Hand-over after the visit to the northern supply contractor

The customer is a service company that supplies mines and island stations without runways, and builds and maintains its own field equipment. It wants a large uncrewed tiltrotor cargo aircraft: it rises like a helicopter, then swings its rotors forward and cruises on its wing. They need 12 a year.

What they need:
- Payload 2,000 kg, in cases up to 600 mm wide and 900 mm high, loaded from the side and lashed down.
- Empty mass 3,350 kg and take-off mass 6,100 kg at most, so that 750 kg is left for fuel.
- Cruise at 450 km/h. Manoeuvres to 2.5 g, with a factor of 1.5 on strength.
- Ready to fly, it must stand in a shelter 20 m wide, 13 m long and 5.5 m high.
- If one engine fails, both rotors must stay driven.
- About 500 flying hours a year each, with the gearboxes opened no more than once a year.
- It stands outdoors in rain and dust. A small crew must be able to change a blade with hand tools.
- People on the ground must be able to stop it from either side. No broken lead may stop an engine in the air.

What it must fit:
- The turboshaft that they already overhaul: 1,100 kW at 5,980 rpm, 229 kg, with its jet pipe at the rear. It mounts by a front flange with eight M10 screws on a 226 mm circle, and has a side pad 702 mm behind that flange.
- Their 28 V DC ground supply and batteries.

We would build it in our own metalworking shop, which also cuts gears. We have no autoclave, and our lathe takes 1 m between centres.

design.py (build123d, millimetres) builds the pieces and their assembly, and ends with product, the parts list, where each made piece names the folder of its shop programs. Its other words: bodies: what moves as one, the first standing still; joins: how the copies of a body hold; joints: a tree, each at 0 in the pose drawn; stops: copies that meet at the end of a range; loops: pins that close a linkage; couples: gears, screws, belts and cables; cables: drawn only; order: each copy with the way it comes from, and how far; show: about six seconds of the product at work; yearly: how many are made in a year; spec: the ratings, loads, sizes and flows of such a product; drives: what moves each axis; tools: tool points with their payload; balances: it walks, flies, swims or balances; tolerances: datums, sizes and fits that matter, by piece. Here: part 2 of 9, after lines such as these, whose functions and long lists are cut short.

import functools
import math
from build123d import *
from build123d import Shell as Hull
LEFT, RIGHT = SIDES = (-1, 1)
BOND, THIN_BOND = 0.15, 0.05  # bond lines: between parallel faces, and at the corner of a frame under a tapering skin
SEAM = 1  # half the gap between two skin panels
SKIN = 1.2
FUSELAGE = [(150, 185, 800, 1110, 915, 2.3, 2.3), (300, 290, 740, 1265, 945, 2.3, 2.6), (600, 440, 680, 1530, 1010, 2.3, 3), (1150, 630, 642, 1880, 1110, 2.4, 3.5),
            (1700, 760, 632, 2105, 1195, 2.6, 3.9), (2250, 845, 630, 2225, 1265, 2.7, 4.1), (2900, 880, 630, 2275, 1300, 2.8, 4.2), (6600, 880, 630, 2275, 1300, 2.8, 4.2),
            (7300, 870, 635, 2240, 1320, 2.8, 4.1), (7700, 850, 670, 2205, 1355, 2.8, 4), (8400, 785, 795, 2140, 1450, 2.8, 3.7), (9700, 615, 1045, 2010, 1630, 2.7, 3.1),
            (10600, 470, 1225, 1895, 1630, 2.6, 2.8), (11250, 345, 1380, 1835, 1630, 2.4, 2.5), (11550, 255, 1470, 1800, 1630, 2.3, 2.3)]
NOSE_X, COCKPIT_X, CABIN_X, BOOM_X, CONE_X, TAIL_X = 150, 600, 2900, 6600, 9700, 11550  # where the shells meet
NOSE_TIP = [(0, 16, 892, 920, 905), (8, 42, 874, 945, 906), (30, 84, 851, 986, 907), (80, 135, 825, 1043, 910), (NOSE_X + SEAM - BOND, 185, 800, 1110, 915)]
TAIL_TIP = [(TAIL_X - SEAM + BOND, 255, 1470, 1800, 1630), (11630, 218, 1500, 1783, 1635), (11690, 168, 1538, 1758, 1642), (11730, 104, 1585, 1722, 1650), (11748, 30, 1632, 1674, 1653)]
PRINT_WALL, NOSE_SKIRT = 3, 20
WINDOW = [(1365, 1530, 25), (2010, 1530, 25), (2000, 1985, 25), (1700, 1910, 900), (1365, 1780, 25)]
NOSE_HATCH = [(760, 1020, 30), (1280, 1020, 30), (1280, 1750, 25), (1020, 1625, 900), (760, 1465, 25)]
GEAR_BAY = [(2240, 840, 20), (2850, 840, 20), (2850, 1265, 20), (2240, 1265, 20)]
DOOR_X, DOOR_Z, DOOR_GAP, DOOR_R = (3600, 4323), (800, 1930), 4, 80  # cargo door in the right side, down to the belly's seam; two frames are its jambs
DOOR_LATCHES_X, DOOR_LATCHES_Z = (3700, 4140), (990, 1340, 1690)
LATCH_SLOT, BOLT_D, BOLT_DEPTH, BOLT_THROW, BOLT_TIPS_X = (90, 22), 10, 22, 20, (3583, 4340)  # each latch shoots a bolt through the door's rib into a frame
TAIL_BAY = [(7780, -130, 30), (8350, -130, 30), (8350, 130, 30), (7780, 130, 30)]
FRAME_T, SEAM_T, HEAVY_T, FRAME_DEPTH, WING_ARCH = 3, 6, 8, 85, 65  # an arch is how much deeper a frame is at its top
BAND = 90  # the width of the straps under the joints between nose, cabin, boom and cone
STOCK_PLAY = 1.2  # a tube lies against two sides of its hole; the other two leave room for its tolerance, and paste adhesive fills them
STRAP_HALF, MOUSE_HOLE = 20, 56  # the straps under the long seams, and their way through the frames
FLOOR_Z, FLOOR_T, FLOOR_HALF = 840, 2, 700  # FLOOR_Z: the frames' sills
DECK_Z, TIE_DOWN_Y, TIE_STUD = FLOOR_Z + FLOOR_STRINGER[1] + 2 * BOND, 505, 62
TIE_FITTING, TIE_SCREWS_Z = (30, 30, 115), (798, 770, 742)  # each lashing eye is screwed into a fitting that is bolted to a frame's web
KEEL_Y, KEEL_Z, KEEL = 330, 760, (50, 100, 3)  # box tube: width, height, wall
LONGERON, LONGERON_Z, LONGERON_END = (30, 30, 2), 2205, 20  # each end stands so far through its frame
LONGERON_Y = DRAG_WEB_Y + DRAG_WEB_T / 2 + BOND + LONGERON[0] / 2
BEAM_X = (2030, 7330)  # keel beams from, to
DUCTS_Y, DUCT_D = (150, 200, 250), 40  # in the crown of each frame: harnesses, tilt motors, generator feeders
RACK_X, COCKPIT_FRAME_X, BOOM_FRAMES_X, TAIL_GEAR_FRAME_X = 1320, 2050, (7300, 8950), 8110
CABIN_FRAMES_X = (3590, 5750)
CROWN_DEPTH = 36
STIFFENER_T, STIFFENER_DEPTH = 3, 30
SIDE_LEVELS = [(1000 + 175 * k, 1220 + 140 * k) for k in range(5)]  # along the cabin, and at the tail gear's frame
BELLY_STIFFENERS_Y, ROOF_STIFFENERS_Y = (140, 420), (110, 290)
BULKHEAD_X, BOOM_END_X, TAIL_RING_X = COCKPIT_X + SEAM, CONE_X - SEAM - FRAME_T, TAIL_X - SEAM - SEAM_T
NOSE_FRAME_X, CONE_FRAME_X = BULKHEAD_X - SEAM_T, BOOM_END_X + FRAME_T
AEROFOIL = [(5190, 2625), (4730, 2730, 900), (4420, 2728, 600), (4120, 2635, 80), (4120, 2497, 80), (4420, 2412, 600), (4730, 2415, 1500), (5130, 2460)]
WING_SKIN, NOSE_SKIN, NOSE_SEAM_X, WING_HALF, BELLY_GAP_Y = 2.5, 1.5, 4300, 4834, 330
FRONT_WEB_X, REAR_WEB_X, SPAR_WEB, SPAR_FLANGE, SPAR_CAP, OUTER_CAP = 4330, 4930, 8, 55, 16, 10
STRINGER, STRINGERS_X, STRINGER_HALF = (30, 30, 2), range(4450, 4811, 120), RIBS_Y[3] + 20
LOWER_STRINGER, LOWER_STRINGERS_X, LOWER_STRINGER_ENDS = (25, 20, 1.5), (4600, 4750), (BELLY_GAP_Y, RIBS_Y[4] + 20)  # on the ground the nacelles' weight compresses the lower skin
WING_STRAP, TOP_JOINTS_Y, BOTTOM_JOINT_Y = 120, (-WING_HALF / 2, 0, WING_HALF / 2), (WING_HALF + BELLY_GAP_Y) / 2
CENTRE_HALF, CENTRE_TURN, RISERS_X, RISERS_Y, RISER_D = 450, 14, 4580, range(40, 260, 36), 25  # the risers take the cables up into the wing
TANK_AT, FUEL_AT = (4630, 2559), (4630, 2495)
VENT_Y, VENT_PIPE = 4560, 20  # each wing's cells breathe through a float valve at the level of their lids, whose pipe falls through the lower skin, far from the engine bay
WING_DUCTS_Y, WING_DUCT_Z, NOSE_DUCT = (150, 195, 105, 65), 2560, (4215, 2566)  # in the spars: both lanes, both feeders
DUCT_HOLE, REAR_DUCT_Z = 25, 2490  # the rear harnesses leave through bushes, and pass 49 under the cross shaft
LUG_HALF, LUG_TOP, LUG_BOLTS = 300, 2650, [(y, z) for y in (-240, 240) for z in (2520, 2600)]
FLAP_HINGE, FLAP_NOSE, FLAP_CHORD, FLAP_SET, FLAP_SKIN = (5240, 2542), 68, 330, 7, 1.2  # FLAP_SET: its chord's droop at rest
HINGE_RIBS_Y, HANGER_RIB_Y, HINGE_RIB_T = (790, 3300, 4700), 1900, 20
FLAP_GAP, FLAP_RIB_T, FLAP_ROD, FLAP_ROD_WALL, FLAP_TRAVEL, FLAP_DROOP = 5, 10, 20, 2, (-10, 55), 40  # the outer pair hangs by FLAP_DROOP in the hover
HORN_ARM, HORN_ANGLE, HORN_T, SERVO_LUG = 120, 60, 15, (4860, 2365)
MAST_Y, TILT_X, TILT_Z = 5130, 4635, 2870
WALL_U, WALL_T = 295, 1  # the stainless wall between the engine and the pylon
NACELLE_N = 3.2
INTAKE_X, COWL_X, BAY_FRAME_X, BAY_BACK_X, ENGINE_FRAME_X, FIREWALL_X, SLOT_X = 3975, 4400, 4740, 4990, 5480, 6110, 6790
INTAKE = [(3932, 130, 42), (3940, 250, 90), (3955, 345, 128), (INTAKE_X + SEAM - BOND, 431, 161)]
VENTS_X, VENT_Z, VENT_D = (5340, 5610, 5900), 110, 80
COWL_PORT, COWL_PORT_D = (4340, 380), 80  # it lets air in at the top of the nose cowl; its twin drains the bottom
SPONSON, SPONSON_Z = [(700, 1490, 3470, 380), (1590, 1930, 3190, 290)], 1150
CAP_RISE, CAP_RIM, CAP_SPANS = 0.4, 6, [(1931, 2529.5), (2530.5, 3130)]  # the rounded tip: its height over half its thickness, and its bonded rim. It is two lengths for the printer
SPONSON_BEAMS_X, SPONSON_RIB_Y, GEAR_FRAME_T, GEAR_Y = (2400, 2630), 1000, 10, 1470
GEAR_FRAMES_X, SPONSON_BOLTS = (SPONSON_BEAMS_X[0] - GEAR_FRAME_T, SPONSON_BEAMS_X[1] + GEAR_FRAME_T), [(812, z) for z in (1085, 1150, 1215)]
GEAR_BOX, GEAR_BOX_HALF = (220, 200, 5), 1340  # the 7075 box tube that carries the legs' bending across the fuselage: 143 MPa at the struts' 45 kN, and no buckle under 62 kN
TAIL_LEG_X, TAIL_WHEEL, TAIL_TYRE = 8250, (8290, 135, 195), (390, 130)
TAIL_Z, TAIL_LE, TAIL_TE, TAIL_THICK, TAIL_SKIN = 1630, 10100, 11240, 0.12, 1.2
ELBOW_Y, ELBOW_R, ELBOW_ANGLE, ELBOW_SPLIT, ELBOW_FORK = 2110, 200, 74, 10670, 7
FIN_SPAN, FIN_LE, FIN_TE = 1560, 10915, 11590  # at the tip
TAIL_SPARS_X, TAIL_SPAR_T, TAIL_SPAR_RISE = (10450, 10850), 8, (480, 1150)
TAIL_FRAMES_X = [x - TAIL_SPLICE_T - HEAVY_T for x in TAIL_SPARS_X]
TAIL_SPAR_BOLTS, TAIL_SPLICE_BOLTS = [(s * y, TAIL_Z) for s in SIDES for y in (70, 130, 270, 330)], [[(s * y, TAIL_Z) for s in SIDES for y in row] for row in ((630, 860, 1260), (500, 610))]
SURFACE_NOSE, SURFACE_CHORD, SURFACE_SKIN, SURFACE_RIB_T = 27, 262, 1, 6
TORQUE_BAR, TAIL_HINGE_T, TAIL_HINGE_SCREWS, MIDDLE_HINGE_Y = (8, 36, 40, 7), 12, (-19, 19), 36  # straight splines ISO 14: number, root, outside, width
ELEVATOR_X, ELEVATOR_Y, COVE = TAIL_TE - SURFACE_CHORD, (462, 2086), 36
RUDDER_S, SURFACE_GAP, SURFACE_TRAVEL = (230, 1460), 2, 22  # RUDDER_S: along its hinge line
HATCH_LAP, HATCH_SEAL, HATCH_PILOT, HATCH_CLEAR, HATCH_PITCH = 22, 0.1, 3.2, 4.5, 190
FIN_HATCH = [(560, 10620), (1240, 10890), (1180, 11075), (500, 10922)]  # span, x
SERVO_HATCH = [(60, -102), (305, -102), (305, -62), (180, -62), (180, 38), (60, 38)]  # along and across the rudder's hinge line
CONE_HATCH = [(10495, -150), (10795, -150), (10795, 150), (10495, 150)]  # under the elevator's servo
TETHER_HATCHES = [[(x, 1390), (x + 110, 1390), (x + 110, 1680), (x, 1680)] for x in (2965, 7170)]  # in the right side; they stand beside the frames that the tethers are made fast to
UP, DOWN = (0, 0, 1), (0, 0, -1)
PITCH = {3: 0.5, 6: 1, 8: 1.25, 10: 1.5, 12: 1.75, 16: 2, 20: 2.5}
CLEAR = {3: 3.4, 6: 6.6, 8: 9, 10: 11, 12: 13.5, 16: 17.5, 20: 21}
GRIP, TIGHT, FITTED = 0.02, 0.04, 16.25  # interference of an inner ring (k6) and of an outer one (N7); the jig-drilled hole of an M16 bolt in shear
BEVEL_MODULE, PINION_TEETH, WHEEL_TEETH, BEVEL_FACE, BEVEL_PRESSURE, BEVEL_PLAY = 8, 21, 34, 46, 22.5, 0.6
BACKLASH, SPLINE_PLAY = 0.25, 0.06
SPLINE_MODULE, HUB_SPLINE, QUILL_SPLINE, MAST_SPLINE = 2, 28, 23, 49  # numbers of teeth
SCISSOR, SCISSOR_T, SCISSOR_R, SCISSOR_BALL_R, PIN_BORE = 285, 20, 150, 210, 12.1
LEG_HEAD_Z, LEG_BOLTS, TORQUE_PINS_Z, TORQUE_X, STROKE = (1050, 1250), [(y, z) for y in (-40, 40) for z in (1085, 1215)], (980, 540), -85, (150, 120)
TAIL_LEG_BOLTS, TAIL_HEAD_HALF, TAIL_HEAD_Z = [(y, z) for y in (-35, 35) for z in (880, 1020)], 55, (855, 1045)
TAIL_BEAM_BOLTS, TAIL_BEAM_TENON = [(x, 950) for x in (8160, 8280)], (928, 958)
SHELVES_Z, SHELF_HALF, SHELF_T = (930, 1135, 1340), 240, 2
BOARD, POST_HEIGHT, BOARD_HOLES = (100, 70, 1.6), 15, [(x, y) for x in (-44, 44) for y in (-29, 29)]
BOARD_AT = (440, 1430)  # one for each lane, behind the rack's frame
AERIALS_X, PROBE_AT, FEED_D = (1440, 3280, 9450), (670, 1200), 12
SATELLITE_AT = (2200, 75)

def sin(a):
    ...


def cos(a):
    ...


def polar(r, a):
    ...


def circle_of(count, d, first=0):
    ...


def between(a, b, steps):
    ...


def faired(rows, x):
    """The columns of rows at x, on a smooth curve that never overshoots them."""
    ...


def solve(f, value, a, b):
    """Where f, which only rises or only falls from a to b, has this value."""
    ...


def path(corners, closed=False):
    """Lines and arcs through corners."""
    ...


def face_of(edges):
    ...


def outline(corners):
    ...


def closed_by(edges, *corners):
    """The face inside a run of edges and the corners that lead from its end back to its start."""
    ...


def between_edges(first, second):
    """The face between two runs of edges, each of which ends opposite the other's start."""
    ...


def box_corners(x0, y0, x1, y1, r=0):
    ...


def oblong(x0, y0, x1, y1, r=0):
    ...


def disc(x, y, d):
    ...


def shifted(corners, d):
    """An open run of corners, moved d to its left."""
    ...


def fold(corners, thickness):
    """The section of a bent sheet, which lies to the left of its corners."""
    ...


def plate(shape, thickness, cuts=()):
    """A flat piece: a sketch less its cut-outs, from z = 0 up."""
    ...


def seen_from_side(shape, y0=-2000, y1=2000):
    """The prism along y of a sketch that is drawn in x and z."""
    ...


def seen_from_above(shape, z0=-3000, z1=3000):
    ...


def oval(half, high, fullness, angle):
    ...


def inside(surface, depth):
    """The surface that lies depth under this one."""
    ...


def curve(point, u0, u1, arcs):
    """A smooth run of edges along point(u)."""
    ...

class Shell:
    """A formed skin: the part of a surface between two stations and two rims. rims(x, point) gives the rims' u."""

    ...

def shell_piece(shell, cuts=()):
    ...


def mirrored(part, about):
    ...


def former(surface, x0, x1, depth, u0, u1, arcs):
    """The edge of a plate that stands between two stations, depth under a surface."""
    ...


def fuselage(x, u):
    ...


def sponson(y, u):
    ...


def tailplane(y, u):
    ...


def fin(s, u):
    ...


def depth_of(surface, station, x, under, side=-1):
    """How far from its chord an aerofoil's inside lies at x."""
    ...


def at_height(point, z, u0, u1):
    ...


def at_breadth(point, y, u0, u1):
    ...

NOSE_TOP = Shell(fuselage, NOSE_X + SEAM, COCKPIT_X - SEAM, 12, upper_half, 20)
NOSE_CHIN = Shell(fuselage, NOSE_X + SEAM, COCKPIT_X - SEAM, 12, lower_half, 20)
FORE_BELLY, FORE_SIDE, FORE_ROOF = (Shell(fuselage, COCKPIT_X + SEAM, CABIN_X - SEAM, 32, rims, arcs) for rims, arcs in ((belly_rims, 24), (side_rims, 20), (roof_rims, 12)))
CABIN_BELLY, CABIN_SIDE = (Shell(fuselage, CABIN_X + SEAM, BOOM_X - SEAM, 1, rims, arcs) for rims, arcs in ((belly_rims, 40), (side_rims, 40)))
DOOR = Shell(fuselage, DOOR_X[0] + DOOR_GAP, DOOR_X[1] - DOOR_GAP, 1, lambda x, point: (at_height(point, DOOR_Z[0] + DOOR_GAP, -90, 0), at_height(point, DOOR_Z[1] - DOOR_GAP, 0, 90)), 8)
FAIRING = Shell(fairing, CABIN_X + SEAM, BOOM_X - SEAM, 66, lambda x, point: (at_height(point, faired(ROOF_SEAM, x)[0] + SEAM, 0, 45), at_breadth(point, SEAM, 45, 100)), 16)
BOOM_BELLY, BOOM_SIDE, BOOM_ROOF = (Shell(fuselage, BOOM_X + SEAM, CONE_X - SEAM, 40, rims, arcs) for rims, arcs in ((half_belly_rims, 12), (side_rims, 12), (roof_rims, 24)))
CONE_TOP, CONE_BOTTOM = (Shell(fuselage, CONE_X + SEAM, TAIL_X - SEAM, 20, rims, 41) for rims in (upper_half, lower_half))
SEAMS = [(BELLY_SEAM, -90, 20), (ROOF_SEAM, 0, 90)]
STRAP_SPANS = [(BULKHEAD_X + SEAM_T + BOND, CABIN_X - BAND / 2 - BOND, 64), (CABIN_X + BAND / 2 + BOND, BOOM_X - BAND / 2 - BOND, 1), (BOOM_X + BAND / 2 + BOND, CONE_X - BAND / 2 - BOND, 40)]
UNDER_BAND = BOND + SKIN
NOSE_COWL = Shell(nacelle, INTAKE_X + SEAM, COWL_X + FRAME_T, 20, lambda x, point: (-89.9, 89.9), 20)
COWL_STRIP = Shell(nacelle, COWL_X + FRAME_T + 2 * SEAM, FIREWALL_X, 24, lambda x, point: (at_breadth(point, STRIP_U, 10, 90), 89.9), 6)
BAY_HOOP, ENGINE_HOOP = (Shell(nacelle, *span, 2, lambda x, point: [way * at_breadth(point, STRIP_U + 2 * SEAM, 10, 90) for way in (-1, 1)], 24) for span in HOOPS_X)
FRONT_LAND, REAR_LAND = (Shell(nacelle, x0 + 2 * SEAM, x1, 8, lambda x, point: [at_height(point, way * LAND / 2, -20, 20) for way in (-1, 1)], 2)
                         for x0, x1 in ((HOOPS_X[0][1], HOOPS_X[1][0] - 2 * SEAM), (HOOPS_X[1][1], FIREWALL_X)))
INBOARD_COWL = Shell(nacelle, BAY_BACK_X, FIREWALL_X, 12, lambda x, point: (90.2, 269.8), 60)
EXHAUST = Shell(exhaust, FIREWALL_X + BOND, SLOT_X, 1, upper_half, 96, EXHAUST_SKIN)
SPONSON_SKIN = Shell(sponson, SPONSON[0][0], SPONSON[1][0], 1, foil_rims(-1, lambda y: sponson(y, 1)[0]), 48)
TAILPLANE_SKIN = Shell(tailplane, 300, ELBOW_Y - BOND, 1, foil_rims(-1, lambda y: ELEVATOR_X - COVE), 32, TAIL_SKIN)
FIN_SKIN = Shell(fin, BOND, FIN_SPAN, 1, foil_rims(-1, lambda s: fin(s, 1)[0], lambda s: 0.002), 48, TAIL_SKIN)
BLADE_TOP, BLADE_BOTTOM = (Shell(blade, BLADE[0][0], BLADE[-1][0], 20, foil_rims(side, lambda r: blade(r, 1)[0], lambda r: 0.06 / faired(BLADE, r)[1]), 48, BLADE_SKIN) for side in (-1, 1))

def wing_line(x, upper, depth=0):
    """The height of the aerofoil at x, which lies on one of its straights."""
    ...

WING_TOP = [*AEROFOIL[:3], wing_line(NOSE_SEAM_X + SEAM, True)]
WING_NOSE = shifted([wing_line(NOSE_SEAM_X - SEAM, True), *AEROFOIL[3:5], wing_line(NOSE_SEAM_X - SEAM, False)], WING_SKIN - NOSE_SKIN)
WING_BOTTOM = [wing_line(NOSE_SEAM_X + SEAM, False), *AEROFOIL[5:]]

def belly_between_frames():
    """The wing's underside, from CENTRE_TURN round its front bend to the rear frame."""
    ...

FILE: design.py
TOP_STRAP, BOTTOM_STRAP, CENTRE_SKIN = (shifted(corners, -WING_SKIN - BOND) for corners in (WING_TOP, WING_BOTTOM, belly_between_frames()))


def inside_skin(skin, x, section, rise):
    """The axes of a stringer's section; rise is 1 if it stands on the skin, and -1 if it hangs under it."""
    line = Wire(path(shifted(skin, WING_SKIN + 2 * THIN_BOND)))
    a, b = (line @ solve(lambda t: (line @ t).X, x + way * section[0] / 2, 0, 1) for way in (-1, 1))
    return Plane((a + b) / 2, x_dir=b - a, z_dir=UP).location * Pos(0, rise * section[1] / 2)


STRINGERS = [inside_skin(WING_TOP, x, STRINGER, -1) for x in STRINGERS_X]
LOWER_STRINGERS = [inside_skin(WING_BOTTOM, x, LOWER_STRINGER, 1) for x in LOWER_STRINGERS_X]


def teardrop(nose, chord, depth, edge):
    """A control surface's section about its hinge, depth inside its skin; edge is half its thickness at the tail."""
    lean = math.asin(nose / math.hypot(chord, edge)) - math.atan2(edge, chord)
    front = edge + (chord + nose) * math.tan(lean)
    return shifted([(chord, edge), (-nose, front, nose - 2), (-nose, -front, nose - 2), (chord, -edge)], depth)


FLAP_SECTION = teardrop(FLAP_NOSE, FLAP_CHORD, 0, FLAP_SKIN + BOND)
SURFACE_SECTION = teardrop(SURFACE_NOSE, SURFACE_CHORD, 0, SURFACE_SKIN + BOND)
TOP_SPAN, BOTTOM_SPAN = WING_HALF / 2 - 2 * SEAM, (WING_HALF - BELLY_GAP_Y) / 2 - 2 * SEAM
FLAP_SPANS = [b - a - HINGE_RIB_T - 2 * FLAP_GAP - FLAP_RIB_T for a, b in zip(HINGE_RIBS_Y, HINGE_RIBS_Y[1:])]
RUDDER_SWEEP = math.degrees(math.atan2(FIN_TE - TAIL_TE, FIN_SPAN))
RUDDER_AXES = Pos(0, TAIL_TE - SURFACE_CHORD / cos(RUDDER_SWEEP)) * Rot(0, 0, RUDDER_SWEEP)  # in the fin: x along the hinge line
FIN_ROOT = (ELBOW_Y + ELBOW_R * sin(ELBOW_ANGLE), TAIL_Z + ELBOW_R * (1 - cos(ELBOW_ANGLE)))


# Axes
def axes(origin, x, z):
    return Plane(origin, x_dir=x, z_dir=z).location


def station(x):
    """For a frame: its sketch's x is the aircraft's y, and it stands from x aft."""
    return Plane.YZ.offset(x).location


def buttock(y, thickness):
    """For a rib: its sketch's y is the aircraft's z, and it is centred on y."""
    return Pos(0, y + thickness / 2, 0) * Rot(90, 0, 0)


def flipped(x, thickness):
    """The station of a frame that is turned round, for the left side."""
    return axes((x + thickness, 0, 0), (0, -1, 0), (-1, 0, 0))


HERE, ACROSS = Location(), station(0)


# Machined features
def chamfered(profile, size=0.8):
    """A turned profile as (radius, z), with its square outer corners broken."""
    points, out = [Vector(d / 2, z) for d, z in profile], []
    for a, p, b in zip(points[-1:] + points, points, points[1:] + points[:1]):
        into, on = p - a, b - p
        if size and p.X and into.normalized().cross(on.normalized()).Z > 0.999 and min(into.length, on.length) > 0.9:
            c = min(size, into.length / 2.5, on.length / 2.5)
            out += [p - into.normalized() * c, p + on.normalized() * c]
        else:
            out.append(p)
    return [(p.X, p.Y) for p in out]


def spun(profile, size=0.8):
    return Solid.revolve(Plane.XZ * outline(chamfered(profile, size)), 360, Axis.Z)


def rod(at, way, d, length):
    return Solid.make_cylinder(d / 2, length, Plane(at, z_dir=way))


def block(x0, y0, z0, x1, y1, z1, r=0):
    return seen_from_above(oblong(x0, y0, x1, y1, r), z0, z1)


def drilled(holes):
    """Kinds: "tap" is threaded to its depth and drilled 2.5 pitches deeper, "thread" is tapped through, "ream" is reamed through, "dowel" blind and "socket" down to the drill's cone,
    "sink" has a flat floor, "way" is a blind oil way that ends in that cone, "" is plain."""
    solids = []
    for at, way, d, depth, kind in holes:
        solids.append(rod(at, way, d, depth))
        if kind == "tap":
            solids.append(rod(at, way, d - PITCH[d], depth + 2.5 * PITCH[d]))
        if kind in ("socket", "way"):
            tip = d / 4 if kind == "socket" else 0.2
            solids.append(Solid.make_cone(d / 2, tip, (d / 2 - tip) * cos(59) / sin(59), Plane(at, z_dir=way).offset(depth)))
    return solids


def round_holes(pattern, z, way, d, depth, kind=""):
    return [((x, y, z), way, d, depth, kind) for x, y in circle_of(*pattern)]


def radial(r, azimuth, z, d, depth, kind=""):
    return (*polar(r, azimuth), z), (*polar(-1, azimuth), 0), d, depth, kind


def moved(holes, place):
    return [(tuple((place * Pos(*at)).position), tuple(Vector(way).transform(Matrix(place.wrapped.Transformation()), is_direction=True)), *rest) for at, way, *rest in holes]


def turned(profile, holes=(), cuts=()):
    with BuildPart() as piece:
        with BuildSketch(Plane.XZ):
            add(outline(chamfered(profile)))
        revolve(axis=Axis.Z)
        for group in (*cuts, drilled(holes)):
            if group:
                add(group, mode=Mode.SUBTRACT, clean=False)
    return piece.part


def built(solids, cuts=()):
    with BuildPart() as piece:
        for solid in solids:
            add(solid)
        if cuts:
            add(list(cuts), mode=Mode.SUBTRACT)
    return piece.part


def half_tooth(module, teeth, r, play, pressure=20):
    """Half the angle, in degrees, that an involute tooth fills at radius r."""
    involute = lambda a: math.tan(a) - a
    base = module * teeth / 2 * cos(pressure)
    return math.degrees((math.pi / 2 - play / module) / teeth + involute(math.radians(pressure)) - involute(math.acos(min(1, base / r))))


def tooth_spaces(module, teeth, z0, z1, play=BACKLASH):
    """What a hob takes from a blank; a tooth stays on +x."""
    pitch, edges = module * teeth / 2, []
    flank = [(r, half_tooth(module, teeth, r, play)) for r in (pitch + height * module for height in (-1.25, -0.75, 0.1, 1.05))]
    root, half = flank[0]
    if math.radians(180 / teeth - half) * root - 0.33 * module - play / 2 > 0.6:  # the hob's round corner leaves a fillet
        flank[:1] = [(root + rise * module, half + math.degrees(width * module / root)) for rise, width in ((0, 0.3), (0.15, 0.12))]
    for k in range(teeth):
        rise, fall, following = ([polar(r, (k + n) * 360 / teeth + way * a) for r, a in flank] for n, way in ((0, -1), (0, 1), (1, -1)))
        edges += [*path(rise[:-2]), Edge.make_three_point_arc(*rise[-3:]), Edge.make_line(rise[-1], fall[-1]), Edge.make_three_point_arc(*fall[:-4:-1]), *path([*fall[-3::-1], following[0]])]
    return seen_from_above(Face(Wire.make_circle(pitch + 2 * module), [Wire(edges)]), z0, z1)


def inner_teeth(module, teeth, steps, play, reach=1.25, first=0):
    """The section of a broach for inner teeth, as a polygon."""
    pitch = module * teeth / 2
    radii = between(pitch - 0.95 * module - 0.3, pitch + reach * module, steps)
    return [polar(r, first + k * 360 / teeth + way * half_tooth(module, teeth, r, -play)) for k in range(teeth) for way in (-1, 1) for r in radii[::-way]]


def spline_hole(teeth):
    return inner_teeth(SPLINE_MODULE, teeth, 2, 0.1, 1.1)


def spline_bore(teeth, z0, z1):
    return seen_from_above(outline(spline_hole(teeth)), z0, z1)


CONE_LENGTH = BEVEL_MODULE * math.hypot(PINION_TEETH, WHEEL_TEETH) / 2


def cone_angle(teeth):
    return math.degrees(math.asin(BEVEL_MODULE * teeth / 2 / CONE_LENGTH))


def on_cone(teeth, along, above):
    """(diameter, z) at a distance along the pitch cone from its apex; above is a height over the cone at its big end."""
    a, h = cone_angle(teeth), above * along / CONE_LENGTH
    return 2 * (along * sin(a) + h * cos(a)), along * cos(a) - h * sin(a)


def bevel_space(teeth):
    """Half a tooth space at the big end: three points (across, height) on the flank, then the root."""
    virtual = teeth / cos(cone_angle(teeth))
    pitch = BEVEL_MODULE * virtual / 2
    flank = [polar(pitch + h * BEVEL_MODULE, 180 / virtual - half_tooth(BEVEL_MODULE, virtual, pitch + h * BEVEL_MODULE, BEVEL_PLAY, BEVEL_PRESSURE)) for h in (1.15, 0.15, -0.85)]
    return [(y, x - pitch) for x, y in flank], -1.2 * BEVEL_MODULE


def space_axes(teeth, k):
    """x along the pitch cone through the k-th tooth space, z out of it."""
    return Rot(0, 0, (k + 0.5) * 360 / teeth) * Rot(0, 90 + cone_angle(teeth), 0) * Rot(0, 0, 180)


def bevel_spaces(teeth):
    """The tooth spaces of a straight bevel gear whose apex is the origin; a tooth stays on +x."""
    flank, root = bevel_space(teeth)

    def section(k):
        right, left = ([Vector(CONE_LENGTH, way * y, h) * k for y, h in flank] for way in (1, -1))
        arcs = [Edge.make_three_point_arc(*points) for points in (right, (right[2], Vector(CONE_LENGTH, 0, root) * k, left[2]), left[::-1])]
        return Wire([*(Edge.make_three_point_arc(*(arc @ (t + step / 8) for step in range(3))) for arc in arcs for t in between(0, 0.75, 3)), Edge.make_line(left[0], right[0])])
    space = Solid.make_loft([section(0.68), section(1.03)], ruled=True)
    return [space_axes(teeth, k) * space for k in range(teeth)]


def bevel_rim(teeth):
    """The toothed rim's corners: toe root, toe tip, heel tip, heel root."""
    return [on_cone(teeth, along, above * BEVEL_MODULE) for along, above in ((CONE_LENGTH - BEVEL_FACE, -2), (CONE_LENGTH - BEVEL_FACE, 1), (CONE_LENGTH, 1), (CONE_LENGTH, -2.2))]


def star(hub, arms, fillet):
    """A round hub with straight arms (azimuth, reach, from, to across it), and fillets at their roots."""
    edges, roots = [], []
    for azimuth, reach, t0, t1 in arms:
        turn = lambda x, y: tuple(Vector(x, y).rotate(Axis.Z, azimuth))[:2]
        sides = []
        for t, way in ((t0, -1), (t1, 1)):
            centre = Vector(math.sqrt((hub + fillet) ** 2 - (t + way * fillet) ** 2), t + way * fillet)
            touch, leave = centre.normalized() * hub, Vector(centre.X, t)
            crown = centre + ((touch + leave) / 2 - centre).normalized() * fillet
            sides.append([turn(p.X, p.Y) for p in (touch, crown, leave)])
        edges += [Edge.make_three_point_arc(*sides[0]), *path([sides[0][2], (*turn(reach, t0), 2), (*turn(reach, t1), 2), sides[1][2]]), Edge.make_three_point_arc(*sides[1][::-1])]
        roots.append((sides[0][0], sides[1][0]))
    for (_, a), (b, _) in zip(roots, roots[1:] + roots[:1]):
        start = math.degrees(math.atan2(a[1], a[0]))
        edges.append(Edge.make_three_point_arc(a, polar(hub, start + (math.degrees(math.atan2(b[1], b[0])) - start) % 360 / 2), b))
    return face_of(edges)


def two_eyes(d0, length, d1):
    """Two round ends, the second on +x, and the tangents between them."""
    lean = math.degrees(math.acos((d0 - d1) / 2 / length))
    a, b = ([Vector(x, 0) + Vector(*polar(d / 2, way * lean)) for way in (1, -1)] for x, d in ((0, d0), (length, d1)))
    return face_of([Edge.make_three_point_arc(a[0], (-d0 / 2, 0), a[1]), Edge.make_line(a[1], b[1]), Edge.make_three_point_arc(b[1], (length + d1 / 2, 0), b[0]), Edge.make_line(b[0], a[0])])


def discs(places, d):
    return [disc(x, y, d) for x, y in places]


# What sits on the skins. Each place has z out of the skin and x aft.
def on_fuselage(x, u):
    at = lambda dx, du: Vector(x + dx, *fuselage(x + dx, u + du))
    aft = at(1, 0) - at(-1, 0)
    return axes(at(0, 0), aft, (at(0, 0.1) - at(0, -0.1)).cross(aft))


def on_flank(x, z, side=RIGHT):
    return on_fuselage(x, 90 - side * (90 - at_height(lambda u: fuselage(x, u), z, -90, 90)))


def on_belly(x, y):
    return on_fuselage(x, at_breadth(lambda u: fuselage(x, u), y, -170, -10))


def on_fin(s, x):
    at = lambda ds, dx: Vector(s + ds, x + dx, depth_of(fin, s + ds, x + dx, 0))
    aft = at(0, 1) - at(0, -1)
    return axes(at(0, 0), aft, (at(1, 0) - at(-1, 0)).cross(aft))


def skin_holes(places, d=FEED_D):
    return [hole for at in places for hole in moved([((0, 0, 4), DOWN, d, 8, "")], at)]


def rounded(corners, by, radius):
    """An outline, grown all round."""
    return [(x, y, radius) for x, y in shifted([corners[-1], *corners, corners[0]], -by)[1:-1]]


def screw_places(corners, place):
    """Evenly along the middle of a cover's lap."""
    line = [Vector(x, y) for x, y, _ in rounded(corners, HATCH_LAP / 2, 0)]
    points = [a + (b - a) * t for a, b in zip(line, line[1:] + line[:1]) for t in between(0, 1, math.ceil((b - a).length / HATCH_PITCH))[:-1]]
    return [place(p.X, p.Y) for p in points]


AERIALS, PROBES = [on_belly(x, 0) for x in AERIALS_X], [on_flank(*PROBE_AT, s) for s in SIDES]
SATELLITES = [on_fuselage(SATELLITE_AT[0], at_breadth(lambda u: fuselage(SATELLITE_AT[0], u), s * SATELLITE_AT[1], 45, 135)) for s in SIDES]
LATCHES = [on_flank(x, z) * Rot(0, 0, turn) for x, turn in zip(DOOR_LATCHES_X, (180, 0)) for z in DOOR_LATCHES_Z]  # x toward the jamb
LATCH_SLOTS = [box_corners(x - LATCH_SLOT[0] / 2, z - LATCH_SLOT[1] / 2, x + LATCH_SLOT[0] / 2, z + LATCH_SLOT[1] / 2, 8) for x in DOOR_LATCHES_X for z in DOOR_LATCHES_Z]
BOLT_WAYS = [tuple((at * Pos(0, 0, -BOLT_DEPTH)).position)[1:] for at in LATCHES[:len(DOOR_LATCHES_Z)]]
FIN_HATCHES = [FIN_HATCH, [tuple((RUDDER_AXES * Pos(*p)).position)[:2] for p in SERVO_HATCH]]
FIN_SCREWS, CONE_SCREWS = [screw_places(corners, on_fin) for corners in FIN_HATCHES], screw_places(CONE_HATCH, on_belly)
FIN_OPENINGS, CONE_OPENING = [rounded(corners, 0, 12) for corners in FIN_HATCHES], rounded(CONE_HATCH, 0, 12)
FIN_COVER, SERVO_COVER = (Shell(inside(fin, -TAIL_SKIN - HATCH_SEAL), s0, s1, 1, lambda s, point, rims=rims: rims, 10, TAIL_SKIN) for s0, s1, rims in ((455, 1290, (-0.81, -0.33)), (15, 365, (-0.94, -0.75))))
CONE_COVER = Shell(inside(fuselage, -SKIN - HATCH_SEAL), CONE_HATCH[0][0] - 30, CONE_HATCH[1][0] + 30, 8, lambda x, point: (-120, -60), 16)
TETHER_SCREWS, TETHER_OPENINGS = [screw_places(corners, on_flank) for corners in TETHER_HATCHES], [rounded(corners, 0, 12) for corners in TETHER_HATCHES]
FORE_TETHER_COVER, REAR_TETHER_COVER = (Shell(inside(fuselage, -SKIN - HATCH_SEAL), x0 - 30, x1 + 30, 4, lambda x, point: (0, 26), 8) for (x0, _), (x1, _), *_ in TETHER_HATCHES)


def cover(shell, corners, screws, prism=seen_from_above):
    with BuildPart() as piece:
        add(shell.solid(), clean=False)
        add(prism(outline(rounded(corners, HATCH_LAP, 12))), mode=Mode.INTERSECT, clean=False)
        add(drilled(skin_holes(screws, HATCH_CLEAR)), mode=Mode.SUBTRACT, clean=False)
    return piece.part


def make_fin_cover():
    return cover(FIN_COVER, FIN_HATCHES[0], FIN_SCREWS[0])


def make_servo_cover():
    return cover(SERVO_COVER, FIN_HATCHES[1], FIN_SCREWS[1])


def make_cone_cover():
    return cover(CONE_COVER, CONE_HATCH, CONE_SCREWS)


def make_fore_tether_cover():
    return cover(FORE_TETHER_COVER, TETHER_HATCHES[0], TETHER_SCREWS[0], seen_from_side)


def make_rear_tether_cover():
    return cover(REAR_TETHER_COVER, TETHER_HATCHES[1], TETHER_SCREWS[1], seen_from_side)


def tether_hatch(k):
    return [seen_from_side(outline(TETHER_OPENINGS[k])), *drilled(skin_holes(TETHER_SCREWS[k], HATCH_PILOT))]


# Fuselage shells, in the aircraft's own axes
def tip(rows, closed_end, skirts=()):
    """A printed end cap, bonded to the last frame or by its skirt."""
    def section(x, half, keel, crown, mid, wall):
        point = lambda u: (x, *oval(half - wall, (crown - mid if sin(u) > 0 else mid - keel) - wall, 2.3, u))
        return Pos(0, 0, mid) * Wire(curve(point, 0, 360, 12))
    hollow = rows[1:] if closed_end == 0 else rows[:-1]
    with BuildPart() as piece:
        add(Solid.make_loft([section(*row, 0) for row in rows]), clean=False)
        add(Solid.make_loft([section(*row, 3 * PRINT_WALL) for row in hollow]), mode=Mode.SUBTRACT, clean=False)
        for skirt in skirts:
            add(skirt, clean=False)
    return piece.part


def make_nose_tip():
    stations = between(NOSE_TIP[-1][0], NOSE_X + NOSE_SKIRT, 2)
    outer, inner = (Solid.make_loft([Wire(curve(lambda u: (x, *inside(fuselage, depth)(x, u)), 0, 360, 24)) for x in stations]) for depth in (SKIN + BOND, SKIN + PRINT_WALL + 1))
    return tip(NOSE_TIP, 0, [outer - inner])


def make_tail_tip():
    return tip(TAIL_TIP, -1)


def make_nose_top():
    return shell_piece(NOSE_TOP)


def make_nose_chin():
    return shell_piece(NOSE_CHIN)


def make_fore_belly():
    return shell_piece(FORE_BELLY, drilled(skin_holes(AERIALS[:1])))


def make_fore_roof():
    return shell_piece(FORE_ROOF, [drilled(skin_holes(SATELLITES))])


@functools.cache
def make_fore_side_right():
    return shell_piece(FORE_SIDE, [seen_from_side(outline(corners)) for corners in (WINDOW, NOSE_HATCH, GEAR_BAY)] + drilled(skin_holes(PROBES[1:])))


def make_fore_side_left():
    return mirrored(make_fore_side_right(), Plane.XZ)


def make_cabin_belly():
    return shell_piece(CABIN_BELLY, drilled(skin_holes(AERIALS[1:2])))


def doorway(gap=0):
    (x0, x1), top = (DOOR_X[0] + gap, DOOR_X[1] - gap), DOOR_Z[1] - gap
    return seen_from_side(outline([(x0, 0), (x1, 0), (x1, top, DOOR_R - gap), (x0, top, DOOR_R - gap)]))


def make_cabin_side_right():
    return shell_piece(CABIN_SIDE, [[doorway(), *tether_hatch(0)]])


def make_cabin_side_left():
    return mirrored(shell_piece(CABIN_SIDE), Plane.XZ)


def make_cargo_door():
    with BuildPart() as piece:
        add(DOOR.solid(), clean=False)
        add(doorway(DOOR_GAP + SEAM), mode=Mode.INTERSECT, clean=False)
        add([seen_from_side(outline(corners)) for corners in LATCH_SLOTS], mode=Mode.SUBTRACT, clean=False)
    return piece.part


def wing_saddle():
    """What the fairing leaves open for the wing."""
    line = shifted(AEROFOIL, -2)
    return outline([(line[4][0], 3000), *line[4:], (AEROFOIL[0][0] + 2, line[-1][1] + 7), (AEROFOIL[0][0] + 2, 3000)])


@functools.cache
def make_wing_fairing_right():
    return shell_piece(FAIRING, [seen_from_side(wing_saddle())])


def make_wing_fairing_left():
    return mirrored(make_wing_fairing_right(), Plane.XZ)


@functools.cache
def make_boom_belly_right():  # two halves that fit the laser's table
    return shell_piece(BOOM_BELLY, [seen_from_above(outline(TAIL_BAY)), *drilled(skin_holes(AERIALS[2:]))])


def make_boom_belly_left():
    return mirrored(make_boom_belly_right(), Plane.XZ)


def make_boom_roof():
    return shell_piece(BOOM_ROOF)


def make_boom_side_right():
    return shell_piece(BOOM_SIDE, [tether_hatch(1)])


def make_boom_side_left():
    return mirrored(shell_piece(BOOM_SIDE), Plane.XZ)


def tailplane_slot():
    """The opening in the tail cone for both spars, the harness and the elevator's tube."""
    fore, aft = TAIL_SPARS_X[0] - 60, ELEVATOR_X + 28
    return seen_from_side(outline([(x, TAIL_Z + way * (depth_of(tailplane, 0, x, 0) + 1), 6) for x, way in ((fore, -1), (10650, -1), (aft, -1), (aft, 1), (10650, 1), (fore, 1))]))


def make_cone_top():
    return shell_piece(CONE_TOP, [tailplane_slot()])


def make_cone_bottom():
    return shell_piece(CONE_BOTTOM, [[tailplane_slot(), seen_from_above(outline(CONE_OPENING)), *drilled(skin_holes(CONE_SCREWS, HATCH_PILOT))]])


def beside_fuselage(x0, x1):
    """The fuselage's plan, for trimming a stub whose span runs along x and whose chord runs along y."""
    edge = curve(lambda x: (faired(FUSELAGE, x)[0] + 1, x), x0, x1, 6)
    return seen_from_above(closed_by(edge, (0, x1), (0, x0)))


@functools.cache
def make_sponson_top_left():
    return shell_piece(SPONSON_SKIN, [beside_fuselage(SPONSON[0][1] - 50, SPONSON[0][2] + 50)])


def make_sponson_top_right():
    return mirrored(make_sponson_top_left(), Plane.YZ)


@functools.cache
def make_sponson_bottom_right():
    with BuildPart() as piece:
        add(make_sponson_top_left(), clean=False)
        add(seen_from_above(oblong(0, GEAR_BAY[0][0], GEAR_Y + 85, GEAR_BAY[1][0], 40)), mode=Mode.SUBTRACT, clean=False)
    return piece.part


def make_sponson_bottom_left():
    return mirrored(make_sponson_bottom_right(), Plane.YZ)


def foil_rib(surface, x0, x1, wall, tail=0.93):
    """The inside of an aerofoil between two stations."""
    return closed_by(former(surface, x0, x1, wall + BOND, -tail, tail, 16))


def make_sponson_tip():
    y = SPONSON[1][0]
    return plate(foil_rib(sponson, y - FRAME_T, y, SKIN, 0.985), FRAME_T, [disc(2110, 0, 170), disc(2320, 0, 200), disc(2720, 0, 140)])  # the holes lie under the cap


def sponson_cap(x0, x1):
    """A length of the tip's dome, hollow toward the tip rib."""
    y = SPONSON[1][0]
    place = lambda x: at_breadth(lambda u: sponson(y, u), x, 0, 1)

    def section(u, rim, wall, base):
        x, z = sponson(y, -u)
        arch = curve(lambda a: (base + (CAP_RISE * z - wall) * sin(a), x, (z - rim) * cos(a)), 0, 180, 6)
        return Wire([*arch, Edge.make_line(arch[-1] @ 1, arch[0] @ 0)])
    hollow = max(x0 + CAP_RIM, SPONSON[1][1] + 4 * CAP_RIM), min(x1 - CAP_RIM, SPONSON[1][2] - 160)
    with BuildPart() as piece:
        add(Solid.make_loft([section(u, 0, 0, y + BOND) for u in between(place(x0), place(x1), 10)]), clean=False)
        add(Solid.make_loft([section(u, CAP_RIM, PRINT_WALL - 1, y + BOND - 1) for u in between(*map(place, hollow), 10)]), mode=Mode.SUBTRACT, clean=False)
    return piece.part


def make_sponson_cap_front():
    return sponson_cap(*CAP_SPANS[0])


def make_sponson_cap_rear():
    return sponson_cap(*CAP_SPANS[1])


def sponson_u(x):
    return at_breadth(lambda u: sponson(SPONSON_RIB_Y, u), x, 0.1, 1)


def make_sponson_nose_rib():
    shape = foil_rib(sponson, SPONSON_RIB_Y, SPONSON_RIB_Y + FRAME_T, SKIN, sponson_u(SPONSON_BEAMS_X[0] - SEAM))
    return plate(shape, FRAME_T, discs([(1930, 0), (2200, 0)], 200))


def make_sponson_tail_rib():
    u = sponson_u(SPONSON_BEAMS_X[1] + GEAR_FRAME_T + SEAM)
    top, bottom = (former(sponson, SPONSON_RIB_Y, SPONSON_RIB_Y + FRAME_T, SKIN + BOND, *ends, 6) for ends in ((-0.97, -u), (u, 0.97)))
    return plate(between_edges(top, bottom), FRAME_T, [disc(2790, 0, 150)])


# Nacelle shells, about the tilt axis of the right-hand one. Turned over, they serve the left.
def make_intake_cap():
    def section(x, out, high):
        edges = curve(lambda u: (x, *oval(out, high, NACELLE_N, u)), -90, 90, 6)
        return Pos(0, WALL_U, 0) * Wire([*edges, Edge.make_line(edges[-1] @ 1, edges[0] @ 0)])
    with BuildPart() as piece:
        add(Solid.make_loft([section(*row) for row in INTAKE]), clean=False)
        with BuildSketch(Plane.YZ.offset(INTAKE[0][0] - 1)):
            with Locations((WALL_U + 190, 0)), GridLocations(0, 44, 1, 5):
                SlotOverall(260, 26)
        extrude(amount=60, mode=Mode.SUBTRACT)
    return piece.part


def make_nose_cowl():
    return shell_piece(NOSE_COWL, [seen_from_above(disc(*COWL_PORT, COWL_PORT_D))])


@functools.cache
def make_cowl_strip_a():
    return shell_piece(COWL_STRIP)


def make_cowl_strip_b():
    return mirrored(make_cowl_strip_a(), Plane.XY)


def make_bay_hoop():
    return shell_piece(BAY_HOOP)


def make_engine_hoop():
    return shell_piece(ENGINE_HOOP)


def make_front_land():
    return shell_piece(FRONT_LAND)


def make_rear_land():
    return shell_piece(REAR_LAND)


@functools.cache
def make_inboard_cowl_right():
    wing = oblong(BAY_BACK_X - 20, wing_line(BAY_BACK_X, False)[1] - TILT_Z - 100, AEROFOIL[-1][0] + 50, wing_line(BAY_BACK_X, True)[1] - TILT_Z + 70, 12)
    return shell_piece(INBOARD_COWL, [seen_from_side(shape) for shape in (wing, *(disc(x, VENT_Z, VENT_D) for x in VENTS_X))])


def make_inboard_cowl_left():
    return mirrored(make_inboard_cowl_right(), Plane.XZ)


@functools.cache
def make_exhaust_half_a():
    return shell_piece(EXHAUST)


def make_exhaust_half_b():
    return mirrored(make_exhaust_half_a(), Plane.XY)


# Wing skins and control surfaces: the section in x and y, the span along z
def make_wing_top_skin():
    return plate(fold(WING_TOP, WING_SKIN), TOP_SPAN)


def make_wing_nose_skin():
    return plate(fold(WING_NOSE, NOSE_SKIN), TOP_SPAN)


BOTTOM_SKINS_Y, VENT_FOOT = [BELLY_GAP_Y + k * (WING_HALF - BELLY_GAP_Y) / 4 for k in (1, 3)], wing_line(TANK_AT[0], False, WING_SKIN)

BOTTOM_HOLES = [((VENT_FOOT[0], VENT_FOOT[1] - WING_SKIN - 0.5, BOTTOM_SPAN / 2 + s * (VENT_Y - BOTTOM_SKINS_Y[1])), (0, 1, 0), VENT_PIPE + 1, WING_SKIN + 1, "") for s in SIDES]


def make_wing_bottom_skin():
    """The outermost hole takes the tanks' vent; the others drain the wing"""
    return built([plate(fold(WING_BOTTOM, WING_SKIN), BOTTOM_SPAN)], drilled(BOTTOM_HOLES))


def make_wing_top_strap():
    return plate(fold(TOP_STRAP, WING_SKIN), WING_STRAP)


def make_wing_bottom_strap():
    return plate(fold(BOTTOM_STRAP, WING_SKIN), WING_STRAP)


RISER_Z = wing_line(RISERS_X, False)[1]
RISER_HOLES = [((RISERS_X, RISER_Z, CENTRE_HALF + s * y), (0, -1, 0), RISER_D, WING_SKIN + 1, "") for s in SIDES for y in RISERS_Y]


def make_centre_skin():
    return built([plate(fold(CENTRE_SKIN, WING_SKIN), 2 * CENTRE_HALF)], drilled(RISER_HOLES))


def make_inner_flaperon_skin():
    return plate(fold(FLAP_SECTION, FLAP_SKIN), FLAP_SPANS[0] - HORN_T)


def make_outer_flaperon_skin():
    return plate(fold(FLAP_SECTION, FLAP_SKIN), FLAP_SPANS[1] - HORN_T)


def make_elevator_skin():
    return plate(fold(SURFACE_SECTION, SURFACE_SKIN), ELEVATOR_Y[1] - ELEVATOR_Y[0])


def make_rudder_skin():
    return plate(fold(SURFACE_SECTION, SURFACE_SKIN), RUDDER_S[1] - RUDDER_S[0])


# Tail shells: the span along x, the chord along y
@functools.cache
def make_tailplane_skin_a():
    return shell_piece(TAILPLANE_SKIN, [beside_fuselage(TAIL_LE - 50, TAIL_TE)])


def make_tailplane_skin_b():
    return mirrored(make_tailplane_skin_a(), Plane.XY)


def rudder_gap():
    return seen_from_above(RUDDER_AXES * oblong(RUDDER_S[0] - 3, -COVE, RUDDER_S[1] + 3, 2 * SURFACE_CHORD, 4))


def make_fin_skin_a():
    return shell_piece(FIN_SKIN, [[rudder_gap(), *(seen_from_above(outline(corners)) for corners in FIN_OPENINGS), *drilled(skin_holes(sum(FIN_SCREWS, []), HATCH_PILOT))]])


def make_fin_skin_b():
    return mirrored(shell_piece(FIN_SKIN, [rudder_gap()]), Plane.XY)


def elbow(u0, u1, web):
    """The blend from tailplane to fin, turned about x; u0 to u1 is its part of the aerofoil. A web at x = web ties its two faces."""
    def side(depth, a, b):
        point = functools.partial(inside(tailplane, depth), 0)
        if a == 0:
            return closed_by(curve(point, -b, b, 12))
        return between_edges(curve(point, -b, -a, 4), curve(point, a, b, 4))
    with BuildPart() as piece:
        with BuildSketch(Plane((0, 0, 0), x_dir=(1, 0, 0), z_dir=(0, cos(ELBOW_ANGLE / 2), -sin(ELBOW_ANGLE / 2)))):
            add(Pos(0, ELBOW_R) * side(0, u0, u1))
            hollow = side(PRINT_WALL + 1, *((0, u1 + 0.01) if u0 == 0 else (u0 - 0.01, 0.96))) - oblong(web, -100, web + PRINT_WALL + 1, 100)
            if u0:  # the open fork that slides over the rear spar is thicker
                hollow -= oblong(TAIL_LE, -100, web + 1, 100) - side(ELBOW_FORK, u0 - 0.02, 0.9)
            add([Pos(0, ELBOW_R) * cell for cell in hollow.faces()], mode=Mode.SUBTRACT)
        revolve(axis=Axis.X, revolution_arc=ELBOW_ANGLE)
    return piece.part


ELBOW_U = math.sqrt((ELBOW_SPLIT - TAIL_LE) / (TAIL_TE - TAIL_LE))


def make_elbow_front():
    return elbow(0, ELBOW_U - 5e-5, TAIL_SPARS_X[0] - PRINT_WALL - 1 - SEAM)


def make_elbow_rear():
    return elbow(ELBOW_U + 5e-5, 1, TAIL_SPARS_X[1] + TAIL_SPAR_T + SEAM)


def make_fin_tip():
    return plate(foil_rib(fin, FIN_SPAN - FRAME_T, FIN_SPAN, TAIL_SKIN, 0.97), FRAME_T)


# Blade skins: the radius along x, the leading edge toward -y as on the left rotor
@functools.cache
def make_blade_top_left():
    return shell_piece(BLADE_TOP)


@functools.cache
def make_blade_bottom_left():
    return shell_piece(BLADE_BOTTOM)


def make_blade_top_right():
    return mirrored(make_blade_top_left(), Plane.XZ)


def make_blade_bottom_right():
    return mirrored(make_blade_bottom_left(), Plane.XZ)


# Frames, beams and floor
def ring(x, thickness, depth=FRAME_DEPTH, sill=None, arch=0, bond=BOND):
    """A frame's outer edge, and its opening down to the sill."""
    under = lambda x, u: inside(fuselage, depth + arch * ((1 + sin(u)) / 2) ** 2)(x, u)
    outer = face_of(former(fuselage, x, x + thickness, SKIN + bond, 0, 360, 60 if thickness == GEAR_FRAME_T else 48))
    if sill is None:
        return outer, face_of(curve(lambda u: under(x, u), 0, 360, 12))
    u = at_height(lambda u: under(x, u), sill, -90, 30)
    return outer, closed_by(curve(lambda u: under(x, u), u, 180 - u, 10))


def tube_hole(y, z, section, play=STOCK_PLAY):
    return oblong(y - section[0] / 2 - BOND, z - section[1] / 2 - BOND, y + section[0] / 2 + play, z + section[1] / 2 + play)


def duct_z(x, y):
    point = lambda u: fuselage(round(x, -1), u)
    return point(at_breadth(point, y, 30, 90))[1] - 48


def crown_slot(x, thickness):
    top = faired(FUSELAGE, x + thickness / 2)[2]
    return oblong(-FRAME_T / 2 - BOND, top - SKIN - CROWN_DEPTH - 1, FRAME_T / 2 + BOND, top + 10)


def ducts(x):
    return [disc(s * y, duct_z(x, y), DUCT_D) for s in SIDES for y in DUCTS_Y[:3 if RACK_X < x < BOOM_X else 1]]


def mouse_holes(x):
    point = lambda u: fuselage(x, u)
    return [disc(s * y, z, MOUSE_HOLE) for seam, u0, u1 in SEAMS for y, z in [point(at_height(point, faired(seam, x)[0], u0, u1))] for s in SIDES]


def frame(x, thickness=FRAME_T, sill=FLOOR_Z, more=(), cuts=(), **edge):
    """The frame at x, with the holes of whatever passes it there."""
    outer, opening = ring(x, thickness, sill=sill, **edge)
    holes = [opening, *ducts(x)]
    if BEAM_X[0] < x < BEAM_X[1]:
        holes += [tube_hole(s * KEEL_Y, KEEL_Z, KEEL) for s in SIDES] + [disc(y, KEEL_Z - 15, 110) for y in (-160, 0, 160)]
    if any(x0 < x < x1 for x0, x1, _ in STRAP_SPANS):
        holes += mouse_holes(x + thickness / 2)
    if CABIN_X - BAND < x < BOOM_X:
        holes += [tube_hole(s * LONGERON_Y, LONGERON_Z, LONGERON) for s in SIDES]
    if x < CABIN_X - BAND or BOOM_X < x < BOOM_END_X:
        holes.append(crown_slot(x, thickness))
    with BuildPart() as piece:
        with BuildSketch():
            add(outer)
            for shape in more:
                add(shape)
            add(holes + list(cuts), mode=Mode.SUBTRACT)
        extrude(amount=thickness, dir=UP)
    return piece.part


def end_ring(x, bond=BOND):
    outer, opening = ring(x, SEAM_T, 45, bond=bond)
    return plate(outer, SEAM_T, [opening])


def make_nose_frame():
    return end_ring(NOSE_FRAME_X)


def make_nose_bulkhead():
    return plate(ring(BULKHEAD_X, SEAM_T, bond=THIN_BOND)[0], SEAM_T, [oblong(s * 130 - 95, 1170, s * 130 + 95, 1290, 45) for s in SIDES] + [oblong(s * 150 - 110, 965, s * 150 + 110, 1085, 45) for s in SIDES] + discs([(-100, 800), (100, 800)], 110))


def make_rack_frame():
    windows = [oblong(-430, z + 15, 430, z + 150, 50) for z in SHELVES_Z[:2]] + [oblong(-330, SHELVES_Z[2] + 15, 330, 1720, 110), oblong(-330, 720, 330, 875, 60)]
    return plate(ring(RACK_X, FRAME_T)[0], FRAME_T, [*windows, *ducts(RACK_X), *mouse_holes(RACK_X), crown_slot(RACK_X, FRAME_T),
                                                     *discs([(s * BOARD_AT[0] + y, BOARD_AT[1] + z) for s in SIDES for y, z in BOARD_HOLES], CLEAR[3])])


def make_cockpit_frame():
    return frame(COCKPIT_FRAME_X)


def gear_frame(x):
    return frame(x, GEAR_FRAME_T, cuts=[disc(s * y, z, CLEAR[12]) for s in SIDES for y, z in SPONSON_BOLTS])


def make_front_gear_frame():
    return gear_frame(GEAR_FRAMES_X[0])


def make_rear_gear_frame():
    return gear_frame(GEAR_FRAMES_X[1])


def sponson_beam(x):
    """It reaches from a gear frame through the sponson, and holds the leg."""
    root, neck, tip = 780, 900, SPONSON[1][0] - FRAME_T - BOND
    top = [(y, min(depth_of(sponson, y, x + dx, SKIN + BOND) for dx in (0, GEAR_FRAME_T))) for y in between(tip, neck, 12)]
    shape = outline([(y, SPONSON_Z + h) for y, h in (*top, (neck - 15, 105), (root, 105), (root, -105), (neck - 15, -105), *((y, -h) for y, h in top[::-1]))])
    return plate(shape, GEAR_FRAME_T, [*discs(SPONSON_BOLTS, CLEAR[12]), *(disc(GEAR_Y + y, z, CLEAR[16]) for y, z in LEG_BOLTS)])


def make_front_sponson_beam():
    return sponson_beam(SPONSON_BEAMS_X[0])


def make_rear_sponson_beam():
    return sponson_beam(SPONSON_BEAMS_X[1])


GEAR_BOX_HOLES = [((way * GEAR_BOX[0] / 2, z - SPONSON_Z, GEAR_BOX_HALF + s * y), (-way, 0, 0), CLEAR[12], GEAR_BOX[2], "") for way in (-1, 1) for s in SIDES for y, z in SPONSON_BOLTS]


def make_gear_beam():
    return built([box_tube(GEAR_BOX, 2 * GEAR_BOX_HALF)], drilled(GEAR_BOX_HOLES))


def make_cabin_end_frame():
    return frame(CABIN_X - FRAME_T / 2, bond=UNDER_BAND + THIN_BOND)


def cabin_holes():
    """For the lashing eyes' fittings and the door's bolts."""
    return discs([(s * TIE_DOWN_Y, z) for s in SIDES for z in TIE_SCREWS_Z], 10.5) + discs(BOLT_WAYS, BOLT_D + 1)


def make_cabin_frame():
    return frame(CABIN_FRAMES_X[0], cuts=cabin_holes())


WING_DUCTS = [(s * y, WING_DUCT_Z) for s in SIDES for y in WING_DUCTS_Y]
REAR_DUCTS = [(s * y, REAR_DUCT_Z) for s in SIDES for y in WING_DUCTS_Y[:2]] + [(WING_DUCTS_Y[2], REAR_DUCT_Z)]  # the last is for the rotor brake


def make_wing_frame():
    lug = outline([(-LUG_HALF - 100, 2195), (LUG_HALF + 100, 2195), (LUG_HALF, 2330, 150), (LUG_HALF, LUG_TOP, 30), (-LUG_HALF, LUG_TOP, 30), (-LUG_HALF, 2330, 150)])
    return frame(FRONT_WEB_X, HEAVY_T, more=[lug], cuts=[*discs(LUG_BOLTS, FITTED), *discs(WING_DUCTS + REAR_DUCTS, DUCT_HOLE), oblong(-120, 2320, 120, 2455, 60), *cabin_holes()], arch=WING_ARCH)


def on_skin_at(x, z=None, y=None, roof=False, depth=0):
    """The point of the right side at a height, or of the belly or the roof at a breadth."""
    point = lambda u: inside(fuselage, depth)(x, u)
    return point(at_height(point, z, -90, 90) if y is None else at_breadth(point, y, *((10, 100) if roof else (-100, -10))))


def side_level(k, x):
    low, high = SIDE_LEVELS[k]
    return low + (high - low) * (x - BOOM_X) / (TAIL_GEAR_FRAME_X - BOOM_X)


def stiffener_slots(x, sides):
    """The belly's stiffeners pass through a frame, and those of the sides and the roof if sides is true."""
    half, deep, slots = STIFFENER_T / 2 + BOND, STIFFENER_DEPTH + SKIN + 3, []
    for s in SIDES:
        slots += [oblong(s * y - half, z - 10, s * y + half, z + deep) for y in BELLY_STIFFENERS_Y for _, z in [on_skin_at(x, y=y)]]
        if sides:
            slots += [oblong(s * y - half, z - deep, s * y + half, z + 10) for y in ROOF_STIFFENERS_Y for _, z in [on_skin_at(x, y=y, roof=True)]]
            for k, slope in enumerate(SIDE_SLOPES):
                (y, z), high = on_skin_at(x, side_level(k, x + FRAME_T / 2)), (STIFFENER_T + FRAME_T * sin(slope)) / 2 / cos(slope) + THIN_BOND
                slots.append(oblong(s * (y - deep), z - high, s * (y + 10), z + high))
    return slots


def keel_hole(x):
    return disc(0, faired(FUSELAGE, x)[1] - 12, MOUSE_HOLE)


def make_boom_frame_a():
    return frame(BOOM_FRAMES_X[0], cuts=[keel_hole(BOOM_FRAMES_X[0]), *stiffener_slots(BOOM_FRAMES_X[0], True)])


def make_tail_gear_frame():
    return frame(TAIL_GEAR_FRAME_X, HEAVY_T, 1080, cuts=[*discs(TAIL_LEG_BOLTS, CLEAR[12]), *discs([(s * y, 960) for s in SIDES for y in (210, 400)], 130), *stiffener_slots(TAIL_GEAR_FRAME_X, False)])


TAIL_BEAMS_Y = [s * (TAIL_HEAD_HALF + HEAVY_T / 2) for s in SIDES]


def make_tail_gear_beam():
    """Two of them flank the tail strut and take its overturning moment to the next frame."""
    (x0, x1), (low, high), (z0, z1), knee = (TAIL_GEAR_FRAME_X + HEAVY_T, BOOM_FRAMES_X[1]), TAIL_HEAD_Z, TAIL_BEAM_TENON, TAIL_WHEEL[0]
    corners = [(x0, low), (knee, low), (x1, z0 - 8), (x1, z0), (x1 + 10, z0), (x1 + 10, z1), (x1, z1), (x1, z1 + 8), (knee, high), (x0, high)]
    return plate(outline(corners), HEAVY_T, [*discs(TAIL_BEAM_BOLTS, CLEAR[12]), disc(8380, 950, 90), disc(8520, 948, 70)])


def make_boom_frame_b():
    mortises = [tube_hole(y, sum(TAIL_BEAM_TENON) / 2, (HEAVY_T, TAIL_BEAM_TENON[1] - TAIL_BEAM_TENON[0]), BOND) for y in TAIL_BEAMS_Y]
    return frame(BOOM_FRAMES_X[1], sill=None, cuts=[*mortises, keel_hole(BOOM_FRAMES_X[1])], bond=THIN_BOND)


def make_boom_end_frame():
    return frame(BOOM_END_X, sill=None, bond=UNDER_BAND + THIN_BOND)


def make_cone_frame():
    return frame(CONE_FRAME_X, sill=None, bond=UNDER_BAND + THIN_BOND)


def tail_frame(x, cuts=()):
    outer, _ = ring(x, HEAVY_T, bond=THIN_BOND)
    _, keel, crown = faired(FUSELAGE, x)[:3]
    return plate(outer, HEAVY_T, [oblong(-190, keel + 110, 190, TAIL_Z - 60, 60), oblong(-170, TAIL_Z + 60, 170, crown - 75, 40), *discs(TAIL_SPAR_BOLTS, PIN_BORE), *cuts])


def make_front_tail_frame():
    return tail_frame(TAIL_FRAMES_X[0])


def make_rear_tail_frame():
    return tail_frame(TAIL_FRAMES_X[1], discs([(s * MIDDLE_HINGE_Y, TAIL_Z + z) for s in SIDES for z in TAIL_HINGE_SCREWS], CLEAR[6]))


def make_tail_ring():
    return end_ring(TAIL_RING_X, THIN_BOND)


def crown(x0, x1):
    """The stringer under the roof's middle."""
    top = lambda x: inside(fuselage, SKIN + BOND + 0.02)(x, 90)[1]
    upper, lower = curve(lambda x: (x, top(x)), x0, x1, 32), curve(lambda x: (x, faired(FUSELAGE, x)[2] - SKIN - CROWN_DEPTH + 3), x1, x0, 16)
    return plate(between_edges(upper, lower), FRAME_T)


def make_fore_stringer():
    return crown(BULKHEAD_X + SEAM_T + BOND, CABIN_X - BAND / 2 - BOND)


def make_boom_stringer():
    return crown(BOOM_X + BAND / 2 + BOND, CONE_X - BAND / 2 - BOND)


def stiffener(edge, start, end, band=(False, False), steps=12):
    """A strip whose outer edge is edge(t), with the skin above it; it steps down over a band at its start or its end."""
    clear, step = BAND / 2 + 1, UNDER_BAND + 0.3
    a, b = start + clear * band[0], end - clear * band[1]
    inner = lambda t: (t, edge(t) - STIFFENER_DEPTH)
    lead, tail = ([(t, edge(t) - step) for t in ends] * over for ends, over in zip(((start, a), (b, end)), band))
    if steps == 1:
        return plate(outline([*lead, (a, edge(a)), (b, edge(b)), *tail, inner(end), inner(start)]), STIFFENER_T)
    outer, back = curve(lambda t: (t, edge(t)), a, b, steps), curve(inner, end, start, steps // 2)
    return plate(face_of([*outer, *path([(b, edge(b)), *tail, inner(end)]), *back, *path([inner(start), *lead, (a, edge(a))])]), STIFFENER_T)


CABIN_BAYS = [(CABIN_X + FRAME_T / 2, CABIN_FRAMES_X[0]), (CABIN_FRAMES_X[0] + FRAME_T, FRONT_WEB_X), (FRONT_WEB_X + HEAVY_T, REAR_WEB_X - HEAVY_T), (REAR_WEB_X, CABIN_FRAMES_X[1]),
              (CABIN_FRAMES_X[1] + FRAME_T, BOOM_X - FRAME_T / 2)]
BOOM_START, SIDE_SLOPES = BOOM_X + FRAME_T / 2 + BOND, [math.degrees(math.atan2(high - low, TAIL_GEAR_FRAME_X - BOOM_X)) for low, high in SIDE_LEVELS]


def cabin_stiffener(k):
    x0, x1 = CABIN_BAYS[k]
    return stiffener(lambda x: 0, x0 + BOND, x1 - BOND, (k == 0, k == len(CABIN_BAYS) - 1), 1)


def side_stiffener(k):
    """Drawn in its own sloping plane, from the cabin's end."""
    slope = SIDE_SLOPES[k]
    edge = lambda t: min(on_skin_at(x, side_level(k, BOOM_X + t * cos(slope)) + h * cos(slope), depth=SKIN + THIN_BOND)[0] for h in (-STIFFENER_T / 2, STIFFENER_T / 2) for x in [BOOM_X + t * cos(slope) - h * sin(slope)])
    margin = STIFFENER_T / 2 * sin(slope)
    return stiffener(edge, (BOOM_START - BOOM_X + margin) / cos(slope), (TAIL_GEAR_FRAME_X - BOND - BOOM_X - margin) / cos(slope), (True, False))
